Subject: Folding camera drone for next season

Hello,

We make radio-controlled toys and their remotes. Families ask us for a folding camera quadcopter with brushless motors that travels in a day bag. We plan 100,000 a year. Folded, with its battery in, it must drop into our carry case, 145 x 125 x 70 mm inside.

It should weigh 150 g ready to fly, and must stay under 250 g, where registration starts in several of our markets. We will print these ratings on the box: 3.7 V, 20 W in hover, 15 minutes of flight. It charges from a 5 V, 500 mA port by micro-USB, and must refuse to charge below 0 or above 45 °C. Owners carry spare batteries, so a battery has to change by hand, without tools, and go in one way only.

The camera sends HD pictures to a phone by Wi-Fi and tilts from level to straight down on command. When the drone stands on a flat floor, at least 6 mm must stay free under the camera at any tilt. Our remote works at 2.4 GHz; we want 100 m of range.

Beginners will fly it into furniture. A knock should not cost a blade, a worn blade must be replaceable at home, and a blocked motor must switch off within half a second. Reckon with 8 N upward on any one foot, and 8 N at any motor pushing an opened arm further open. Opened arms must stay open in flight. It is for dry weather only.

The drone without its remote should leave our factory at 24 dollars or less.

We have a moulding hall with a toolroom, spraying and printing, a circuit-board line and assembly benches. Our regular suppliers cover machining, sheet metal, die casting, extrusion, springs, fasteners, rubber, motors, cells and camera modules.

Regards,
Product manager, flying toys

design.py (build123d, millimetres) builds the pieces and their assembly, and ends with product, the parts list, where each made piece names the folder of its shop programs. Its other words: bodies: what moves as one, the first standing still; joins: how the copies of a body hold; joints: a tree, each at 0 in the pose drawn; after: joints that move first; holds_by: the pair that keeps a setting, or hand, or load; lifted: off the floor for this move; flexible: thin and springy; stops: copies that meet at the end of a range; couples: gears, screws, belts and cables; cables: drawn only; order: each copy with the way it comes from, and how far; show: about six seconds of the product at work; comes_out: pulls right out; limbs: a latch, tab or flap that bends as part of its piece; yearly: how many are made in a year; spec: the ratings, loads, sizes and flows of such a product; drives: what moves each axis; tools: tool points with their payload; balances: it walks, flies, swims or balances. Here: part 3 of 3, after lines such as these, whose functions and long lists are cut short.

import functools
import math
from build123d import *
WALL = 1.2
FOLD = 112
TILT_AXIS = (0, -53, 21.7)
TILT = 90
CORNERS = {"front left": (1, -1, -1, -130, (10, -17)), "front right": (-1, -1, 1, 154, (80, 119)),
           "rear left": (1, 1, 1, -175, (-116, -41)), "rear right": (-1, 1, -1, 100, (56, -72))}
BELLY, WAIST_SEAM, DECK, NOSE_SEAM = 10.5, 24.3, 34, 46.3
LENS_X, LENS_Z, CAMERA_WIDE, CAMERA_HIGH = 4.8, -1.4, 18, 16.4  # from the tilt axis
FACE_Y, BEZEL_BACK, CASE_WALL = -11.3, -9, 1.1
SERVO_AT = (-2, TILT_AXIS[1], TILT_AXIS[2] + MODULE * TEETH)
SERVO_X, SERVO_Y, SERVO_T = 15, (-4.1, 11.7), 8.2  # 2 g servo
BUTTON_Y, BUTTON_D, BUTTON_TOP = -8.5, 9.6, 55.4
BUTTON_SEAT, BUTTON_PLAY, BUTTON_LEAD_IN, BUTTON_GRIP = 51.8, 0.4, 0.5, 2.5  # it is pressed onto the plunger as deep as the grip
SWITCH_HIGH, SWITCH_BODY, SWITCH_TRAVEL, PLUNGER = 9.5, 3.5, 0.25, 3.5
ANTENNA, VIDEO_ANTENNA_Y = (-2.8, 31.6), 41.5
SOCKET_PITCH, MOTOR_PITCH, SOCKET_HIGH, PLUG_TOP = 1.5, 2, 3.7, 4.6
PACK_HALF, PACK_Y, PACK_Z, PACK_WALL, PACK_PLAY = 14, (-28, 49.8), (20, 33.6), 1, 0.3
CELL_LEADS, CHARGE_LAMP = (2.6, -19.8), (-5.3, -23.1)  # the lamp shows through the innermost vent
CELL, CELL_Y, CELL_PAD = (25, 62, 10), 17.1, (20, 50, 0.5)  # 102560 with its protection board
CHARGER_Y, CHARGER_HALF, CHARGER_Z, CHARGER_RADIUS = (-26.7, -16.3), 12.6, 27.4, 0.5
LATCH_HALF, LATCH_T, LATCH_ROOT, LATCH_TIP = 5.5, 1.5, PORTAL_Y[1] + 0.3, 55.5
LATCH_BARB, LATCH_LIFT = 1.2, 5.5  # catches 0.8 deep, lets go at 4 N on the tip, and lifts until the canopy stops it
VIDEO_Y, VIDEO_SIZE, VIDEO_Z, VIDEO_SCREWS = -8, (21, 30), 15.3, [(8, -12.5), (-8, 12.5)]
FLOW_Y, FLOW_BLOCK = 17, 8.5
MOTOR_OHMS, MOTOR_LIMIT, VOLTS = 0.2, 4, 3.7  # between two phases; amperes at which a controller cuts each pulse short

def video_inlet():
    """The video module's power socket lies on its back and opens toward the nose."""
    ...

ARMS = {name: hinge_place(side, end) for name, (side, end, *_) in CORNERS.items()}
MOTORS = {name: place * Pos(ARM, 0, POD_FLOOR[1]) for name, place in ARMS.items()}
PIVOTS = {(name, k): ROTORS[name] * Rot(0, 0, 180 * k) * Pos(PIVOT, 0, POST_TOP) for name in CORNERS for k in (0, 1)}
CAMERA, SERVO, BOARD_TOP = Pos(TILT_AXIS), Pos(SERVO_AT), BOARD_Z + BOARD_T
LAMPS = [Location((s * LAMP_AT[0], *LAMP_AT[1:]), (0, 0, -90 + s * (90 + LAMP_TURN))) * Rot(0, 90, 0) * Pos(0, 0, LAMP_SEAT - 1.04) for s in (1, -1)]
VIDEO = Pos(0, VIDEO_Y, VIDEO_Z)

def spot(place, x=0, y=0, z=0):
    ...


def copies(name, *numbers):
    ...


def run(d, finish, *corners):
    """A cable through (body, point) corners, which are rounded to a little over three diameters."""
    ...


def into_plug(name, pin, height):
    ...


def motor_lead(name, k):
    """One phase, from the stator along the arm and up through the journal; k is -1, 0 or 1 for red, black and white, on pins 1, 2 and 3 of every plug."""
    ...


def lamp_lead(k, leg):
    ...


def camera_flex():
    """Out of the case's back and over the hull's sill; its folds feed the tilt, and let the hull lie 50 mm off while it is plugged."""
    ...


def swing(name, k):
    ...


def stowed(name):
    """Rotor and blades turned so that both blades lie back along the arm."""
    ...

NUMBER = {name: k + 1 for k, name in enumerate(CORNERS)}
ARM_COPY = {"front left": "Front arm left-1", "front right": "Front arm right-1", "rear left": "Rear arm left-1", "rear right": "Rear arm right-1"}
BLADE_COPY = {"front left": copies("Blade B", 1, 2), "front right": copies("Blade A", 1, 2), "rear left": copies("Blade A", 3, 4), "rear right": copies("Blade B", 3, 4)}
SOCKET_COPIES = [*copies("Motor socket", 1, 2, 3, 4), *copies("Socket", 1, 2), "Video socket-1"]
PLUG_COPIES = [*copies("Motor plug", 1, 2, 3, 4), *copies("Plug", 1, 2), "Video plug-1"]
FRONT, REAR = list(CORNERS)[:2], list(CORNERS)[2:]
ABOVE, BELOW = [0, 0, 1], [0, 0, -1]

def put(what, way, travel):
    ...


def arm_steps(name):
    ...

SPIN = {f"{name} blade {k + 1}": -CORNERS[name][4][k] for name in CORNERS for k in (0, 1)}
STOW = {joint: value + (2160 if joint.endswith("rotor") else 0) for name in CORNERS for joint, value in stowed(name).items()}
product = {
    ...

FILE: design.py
    "joins": [
        ["Camera case left-1", "Camera case right-1", "glue"], ["Camera bezel-1", "Camera case left-1", "glue"], ["Camera bezel-1", "Camera case right-1", "glue"],
        ["Camera module-1", "Camera bezel-1", "glue"], ["Tilt wheel-1", "Camera case right-1", "glue"],
        *([f"Nose lamp-{n}", "Frame-1", "glue"] for n in (1, 2)),
        *([f"Cheek cap-{n}", f"Cheek-{n}", "weld"] for n in (1, 2)), ["Battery lid-1", "Battery case-1", "weld"],  # ultrasonic; the energy directors melt away and are left out
        # the screws on the motors carry a dry thread locker, which lets go under the key
        *([f"Blade screw-{k + 1}", f"Motor bell-{k // 2 + 1}", "glue"] for k in range(8)), *([f"Motor screw-{k + 1}", f"Motor base-{k // 3 + 1}", "glue"] for k in range(12)),
        *([part, "Flight board-1", "solder"] for part in ("Battery header-1", "Power switch-1", "Radio antenna-1", *SOCKET_COPIES)),
        *([plug, socket, "press"] for plug, socket in zip(PLUG_COPIES, SOCKET_COPIES)),  # held by their contacts and friction bumps, and pulled by hand
        ["Video plug-2", "Video module-1", "press"], ["Camera plug-1", "Video module-1", "press"],
        ["Flow camera-1", "Hull-1", "glue"], ["Video antenna-1", "Hull-1", "glue"], *([f"Battery bumper-{n}", "Frame-1", "glue"] for n in (1, 2)), ["Barometer foam-1", "Flight board-1", "glue"],
        ["Power button-1", "Switch plunger-1", "press"],
        ["Cell pad-1", "Battery case-1", "glue"], ["Cell-1", "Cell pad-1", "glue"],  # the tape's own adhesive, as on the bumpers and the flex antenna
        ["Battery receptacle-1", "Charge board-1", "solder"],
    ],
    "joints": [
        *({"name": f"{name} fold", "type": "hinge", "on": "body", "moves": f"{name} arm", "at": spot(ARMS[name], z=7), "axis": [0, 0, -side * end], "range": [0, FOLD],
           "after": {**stowed(name), **({**stowed(name.replace("front", "rear")), name.replace("front", "rear") + " fold": FOLD} if end < 0 else {})},
           "holds_by": [f"Detent spring-{NUMBER[name]}", ARM_COPY[name]], "lifted": True} for name, (side, end, *_) in CORNERS.items()),
        *({"name": f"{name} rotor", "type": "hinge", "on": f"{name} arm", "moves": f"{name} rotor", "at": spot(MOTORS[name], z=5), "axis": [0, 0, CORNERS[name][2]]} for name in CORNERS),
        *({"name": f"{name} blade {k + 1}", "type": "hinge", "on": f"{name} rotor", "moves": f"{name} blade {k + 1}", "at": spot(place, z=2), "axis": ABOVE, "range": swing(name, k),
           "after": {f"{name} blade {2 - k}": -CORNERS[name][4][1 - k]}, "holds_by": "load"} for (name, k), place in PIVOTS.items()),  # spinning throws them out
        {"name": "camera tilt", "type": "hinge", "on": "body", "moves": "camera", "at": list(TILT_AXIS), "axis": [1, 0, 0], "range": [0, TILT]},
        {"name": "servo", "type": "hinge", "on": "body", "moves": "pinion", "at": list(SERVO_AT), "axis": [1, 0, 0]},
        {"name": "power", "type": "slide", "on": "body", "moves": "button", "at": [0, BUTTON_Y, BUTTON_SEAT], "axis": BELOW, "range": [0, SWITCH_TRAVEL], "holds_by": ["Switch plunger-1", "Power switch-1"]},
        {"name": "battery", "type": "slide", "on": "body", "moves": "battery", "at": [0, 10, sum(PACK_Z) / 2], "axis": [0, 1, 0], "range": [0, 85], "comes_out": True,
         "after": {"battery latch": LATCH_LIFT}, "holds_by": ["battery latch", "Battery lid-1"]},
    ],
    "limbs": [{"name": "battery latch", "of": "Frame-1", "box": [[-LATCH_HALF - 0.5, LATCH_ROOT, DECK - 2], [LATCH_HALF + 0.5, LATCH_TIP + 1, DECK + LATCH_T + 0.5]],
               "at": [0, LATCH_ROOT, DECK + LATCH_T / 2], "axis": [1, 0, 0], "range": [0, LATCH_LIFT]}],
    "stops": [{"joint": f"{name} fold", "at": at, "between": [ARM_COPY[name], "Frame-1" if name in FRONT else "Hull-1"]} for name in CORNERS for at in (0, FOLD)]
    + [{"joint": f"{name} blade {k + 1}", "at": at, "between": BLADE_COPY[name]} for name, k in PIVOTS for at in swing(name, k)]
    + [{"joint": "battery latch", "at": LATCH_LIFT, "between": ["battery latch", "Canopy-1"]}],
    "couples": [{"follows": "servo", "drive": "camera tilt", "ratio": -1, "between": ["Tilt pinion-1", "Tilt wheel-1"]}],
    "drives": [
        # 4300 KV gives 2.2 mN m an ampere, less 0.2 A of idle current: hover takes 3.8 mN m at 7700 rpm; 3.3 A gives 10400 rpm and 0.73 N a rotor, 1.8 times the weight in all
        # with 0.07 ohm of leads, bridge and shunt that takes 3.3 V; the 4 A limit leaves 1.6 to 4.6 mN m to speed a rotor up from hover, in 0.1 s
        *({"joint": f"{name} rotor", "by": [f"Motor stator-{n}", f"Motor bell-{n}"], "rated": 0.0045, "peak": 0.0084, "speed": 62000} for name, n in NUMBER.items()),
        {"joint": "camera tilt", "by": ["Servo case-1", "Servo output-1"], "rated": 0.008, "peak": 0.018, "speed": 60},
    ],
    "tools": [{"on": "Camera bezel-1", "at": spot(CAMERA, LENS_X, FACE_Y, LENS_Z), "payload_kg": 0}],  # it carries nothing but its camera
    "balances": True,  # it flies
    # VBAT 3.7 V, 5.4 A in hover, 16.6 A peak: cell (24 A), its protection board, 20 AWG leads, pours of the charge board, 20 A blade contacts, main switch on the flight board
    # VM 3.7 V, 16.6 A: the plane behind the main switch, whose MOSFETs conduct only while the processor drives them; switched off, nothing but the sleeping regulator is on the cell
    #   four motors, 4 A each: a sensorless controller, three MOSFET half bridges and a 15 milliohm shunt, on which the controller's comparator cuts each pulse short, blocked or speeding up
    #   (a rotor that stays blocked for 0.3 s is switched off); three 26 AWG FEP leads, 0.8 across, through arm and journal, whose contacts then go into a keyed 5 A plug
    #   all four plugs are pinned alike; phases A, B, C on red, black, white turn a motor anticlockwise from above, and the board gives the clockwise ones C, B, A
    # VSW 3.7 V, 0.6 A: VM through a 1.1 A resettable fuse
    #   tilt servo with its potentiometer, 0.3 A: three-core lead; two nose lamps, 15 mA each: a low-side MOSFET and a pair of leads each
    #   video module, 0.25 A: four-core lead with a plug at each end; it feeds the camera and the flow camera by their flexes
    # +3V0, 0.05 A: regulator on the flight board, woken by the power button and held on by the processor; inertial sensor, barometer, radio
    # USB 5 V, 0.4 A: charger on the charge board, reached with the battery out; the cell's thermistor, on a third lead, lets it charge between 2 and 44 C only
    # There are no brakes or encoders. The power button resets the processor by wire, so the main switch opens and cuts all drives even if the program hangs.
    # A stop command or a lost link ends the throttle pulses, and the controllers open every bridge.
    "cables": [
        *(motor_lead(name, k) for name in CORNERS for k in (-1, 0, 1)),
        *(lamp_lead(k, leg) for k in (0, 1) for leg in (1, -1)),
        camera_flex(),
        run(1.4, "grey pvc", *(("body", p) for p in (spot(VIDEO * video_inlet(), z=PLUG_TOP), (-4.6, -39, VIDEO_Z + 2.55), (-6, -38.8, 52))), *into_plug("video", 0, 52)),
        run(1.2, "brown pvc", *(("body", p) for p in (spot(SERVO, 8, SERVO_Y[1]), (6, -37.5, SERVO_AT[2]), (6, -37.5, 50.2))), *into_plug("servo", 0, 50.2)),
        run(0.3, "amber polyimide", ("body", (1, VIDEO_Y + 14.5, 16.8)), ("body", (1, 9, 16.8)), ("body", (1, FLOW_Y - 4.5, 17.2)), ("body", (1, FLOW_Y - 3, BELLY + WALL + 4.2))),
        *(run(d, finish, *(("battery", (x, y, z)) for y, z in ((CELL_Y - CELL[1] / 2 + 0.4, 22.5), (CELL_LEADS[1], 22.5), (CELL_LEADS[1], CHARGER_Z))))
          for d, x, finish in ((1.5, CELL_LEADS[0], "red FEP"), (1.5, -CELL_LEADS[0], "black FEP"), (0.6, 0, "white FEP"))),
        run(0.8, "grey pvc", *(("body", p) for p in ((5, VIDEO_Y + 8, VIDEO_Z + 0.8), (5, VIDEO_Y + 8, 18.8), (9, 10, 18.8), (9, 30, 17), (0, 36, 13), (0, VIDEO_ANTENNA_Y - 1, BELLY + WALL + 0.8)))),
    ],
    "order": [
        *(arm_steps(name) for name in CORNERS),
        {"group": "bezel", "steps": [{"put": ["Camera bezel-1"]}, put("Camera module-1", [0, 1, 0], 10)]},
        *({"group": f"cheek {n}", "steps": [{"put": [f"Cheek-{n}"]}, put(f"Cheek cap-{n}", [side, 0, 0], 6)]} for n, side in ((1, 1), (2, -1))),
        # the flex is laid into the open half of the case
        {"group": "camera", "steps": [{"put": ["Camera case right-1"]}, put("Tilt wheel-1", [-1, 0, 0], 10), put("@bezel", [0, -1, 0], 12), put("Camera case left-1", [1, 0, 0], 12),
                                      put("@cheek 1", [1, 0, 0], 8), put("@cheek 2", [-1, 0, 0], 8)]},
        {"group": "servo", "steps": [{"put": ["Servo case-1", "Servo output-1"]}, put("Tilt pinion-1", [-1, 0, 0], 8), put("Pinion screw-1", [-1, 0, 0], 8)]},
        {"group": "board", "steps": [{"put": ["Flight board-1"]}, put("Barometer foam-1", ABOVE, 6), put("Battery header-1", BELOW, 6), put(["Power switch-1", "Switch plunger-1"], ABOVE, 6),
                                     put(["Radio antenna-1", *SOCKET_COPIES], ABOVE, 6), put("Power button-1", ABOVE, 6)]},
        {"group": "charger", "steps": [{"put": ["Charge board-1"]}, put("Battery receptacle-1", ABOVE, 6)]},
        {"group": "battery", "steps": [{"put": ["Battery case-1"]}, put("Cell pad-1", ABOVE, 15), put("Cell-1", ABOVE, 15), put("@charger", ABOVE, 10), put("Battery lid-1", ABOVE, 10)]},
        {"put": ["Frame-1"]},
        put(copies("Battery bumper", 1, 2), [0, 1, 0], 20),
        put("@camera", BELOW, 30), put(copies("Cheek screw", 1, 2), ABOVE, 20),
        *({"put": [f"Nose lamp-{n + 1}"], "path": [[a - b for a, b in zip(spot(place, z=-5.6), spot(place))], [0, 0, 12]]} for n, place in enumerate(LAMPS)),
        put("@servo", ABOVE, 22), put(copies("Servo screw", 1, 2), ABOVE, 15),
        put("@board", ABOVE, 22), put(copies("Board screw", 1, 2, 3, 4), ABOVE, 15),
        # each arm is made fast before the next one is picked up
        *(step for n, name in enumerate(FRONT, 1) for step in (put(f"Detent spring-{n}", ABOVE, 12), put(f"@{name}", ABOVE, 18), put(f"Hinge cap-{n}", ABOVE, 8), put(copies("Cap screw", 2 * n - 1, 2 * n), ABOVE, 12))),
        # the hull lies open beside the frame while the camera is plugged; the rear leads and the video plug are fed up through the frame as it closes
        {"group": "hull", "steps": [{"put": ["Hull-1"]}, put(["Flow camera-1", "Video antenna-1"], ABOVE, 25), put("Video module-1", ABOVE, 25), put(copies("Module screw", 1, 2), ABOVE, 25),
                                    *(step for n, name in enumerate(REAR, 1) for step in (put(f"Detent spring-{n + 2}", ABOVE, 20), put(f"@{name}", ABOVE, 18), put(f"Pivot screw-{n}", BELOW, 10))),
                                    {"put": ["Video plug-2"], "path": [[0, -3.5, 0], [0, 0, 25]]}, put("Camera plug-1", ABOVE, 25)]},
        put("@hull", BELOW, 30), put(copies("Shell screw", 5, 6, 7, 8), BELOW, 25),
        put(PLUG_COPIES, ABOVE, 10),
        put("Canopy-1", ABOVE, 40), put(copies("Shell screw", 1, 2, 3, 4), BELOW, 45),
        put([copy for name in CORNERS for copy in BLADE_COPY[name]], ABOVE, 10), put(copies("Blade screw", *range(1, 9)), ABOVE, 12),
        put("@battery", [0, 1, 0], 88),
    ],
    "show": [
        {"move": {"power": SWITCH_TRAVEL}, "seconds": 0.2},
        {"move": {"power": 0, **SPIN}, "light": True, "seconds": 0.6},
        {"move": {**{f"{name} rotor": 1080 for name in CORNERS}, "camera tilt": TILT}, "seconds": 1.6, "steady": True},
        {"move": {**{f"{name} rotor": 2160 for name in CORNERS}, "camera tilt": 0}, "seconds": 1.6, "steady": True},
        {"move": STOW, "seconds": 0.8},
        {"move": {f"{name} fold": FOLD for name in REAR}, "seconds": 0.9},
        {"move": {f"{name} fold": FOLD for name in FRONT}, "seconds": 0.9},
    ],
    "spec": {"grams": 150, "volts": VOLTS, "watts": 20, "run_hours": 0.25},
}
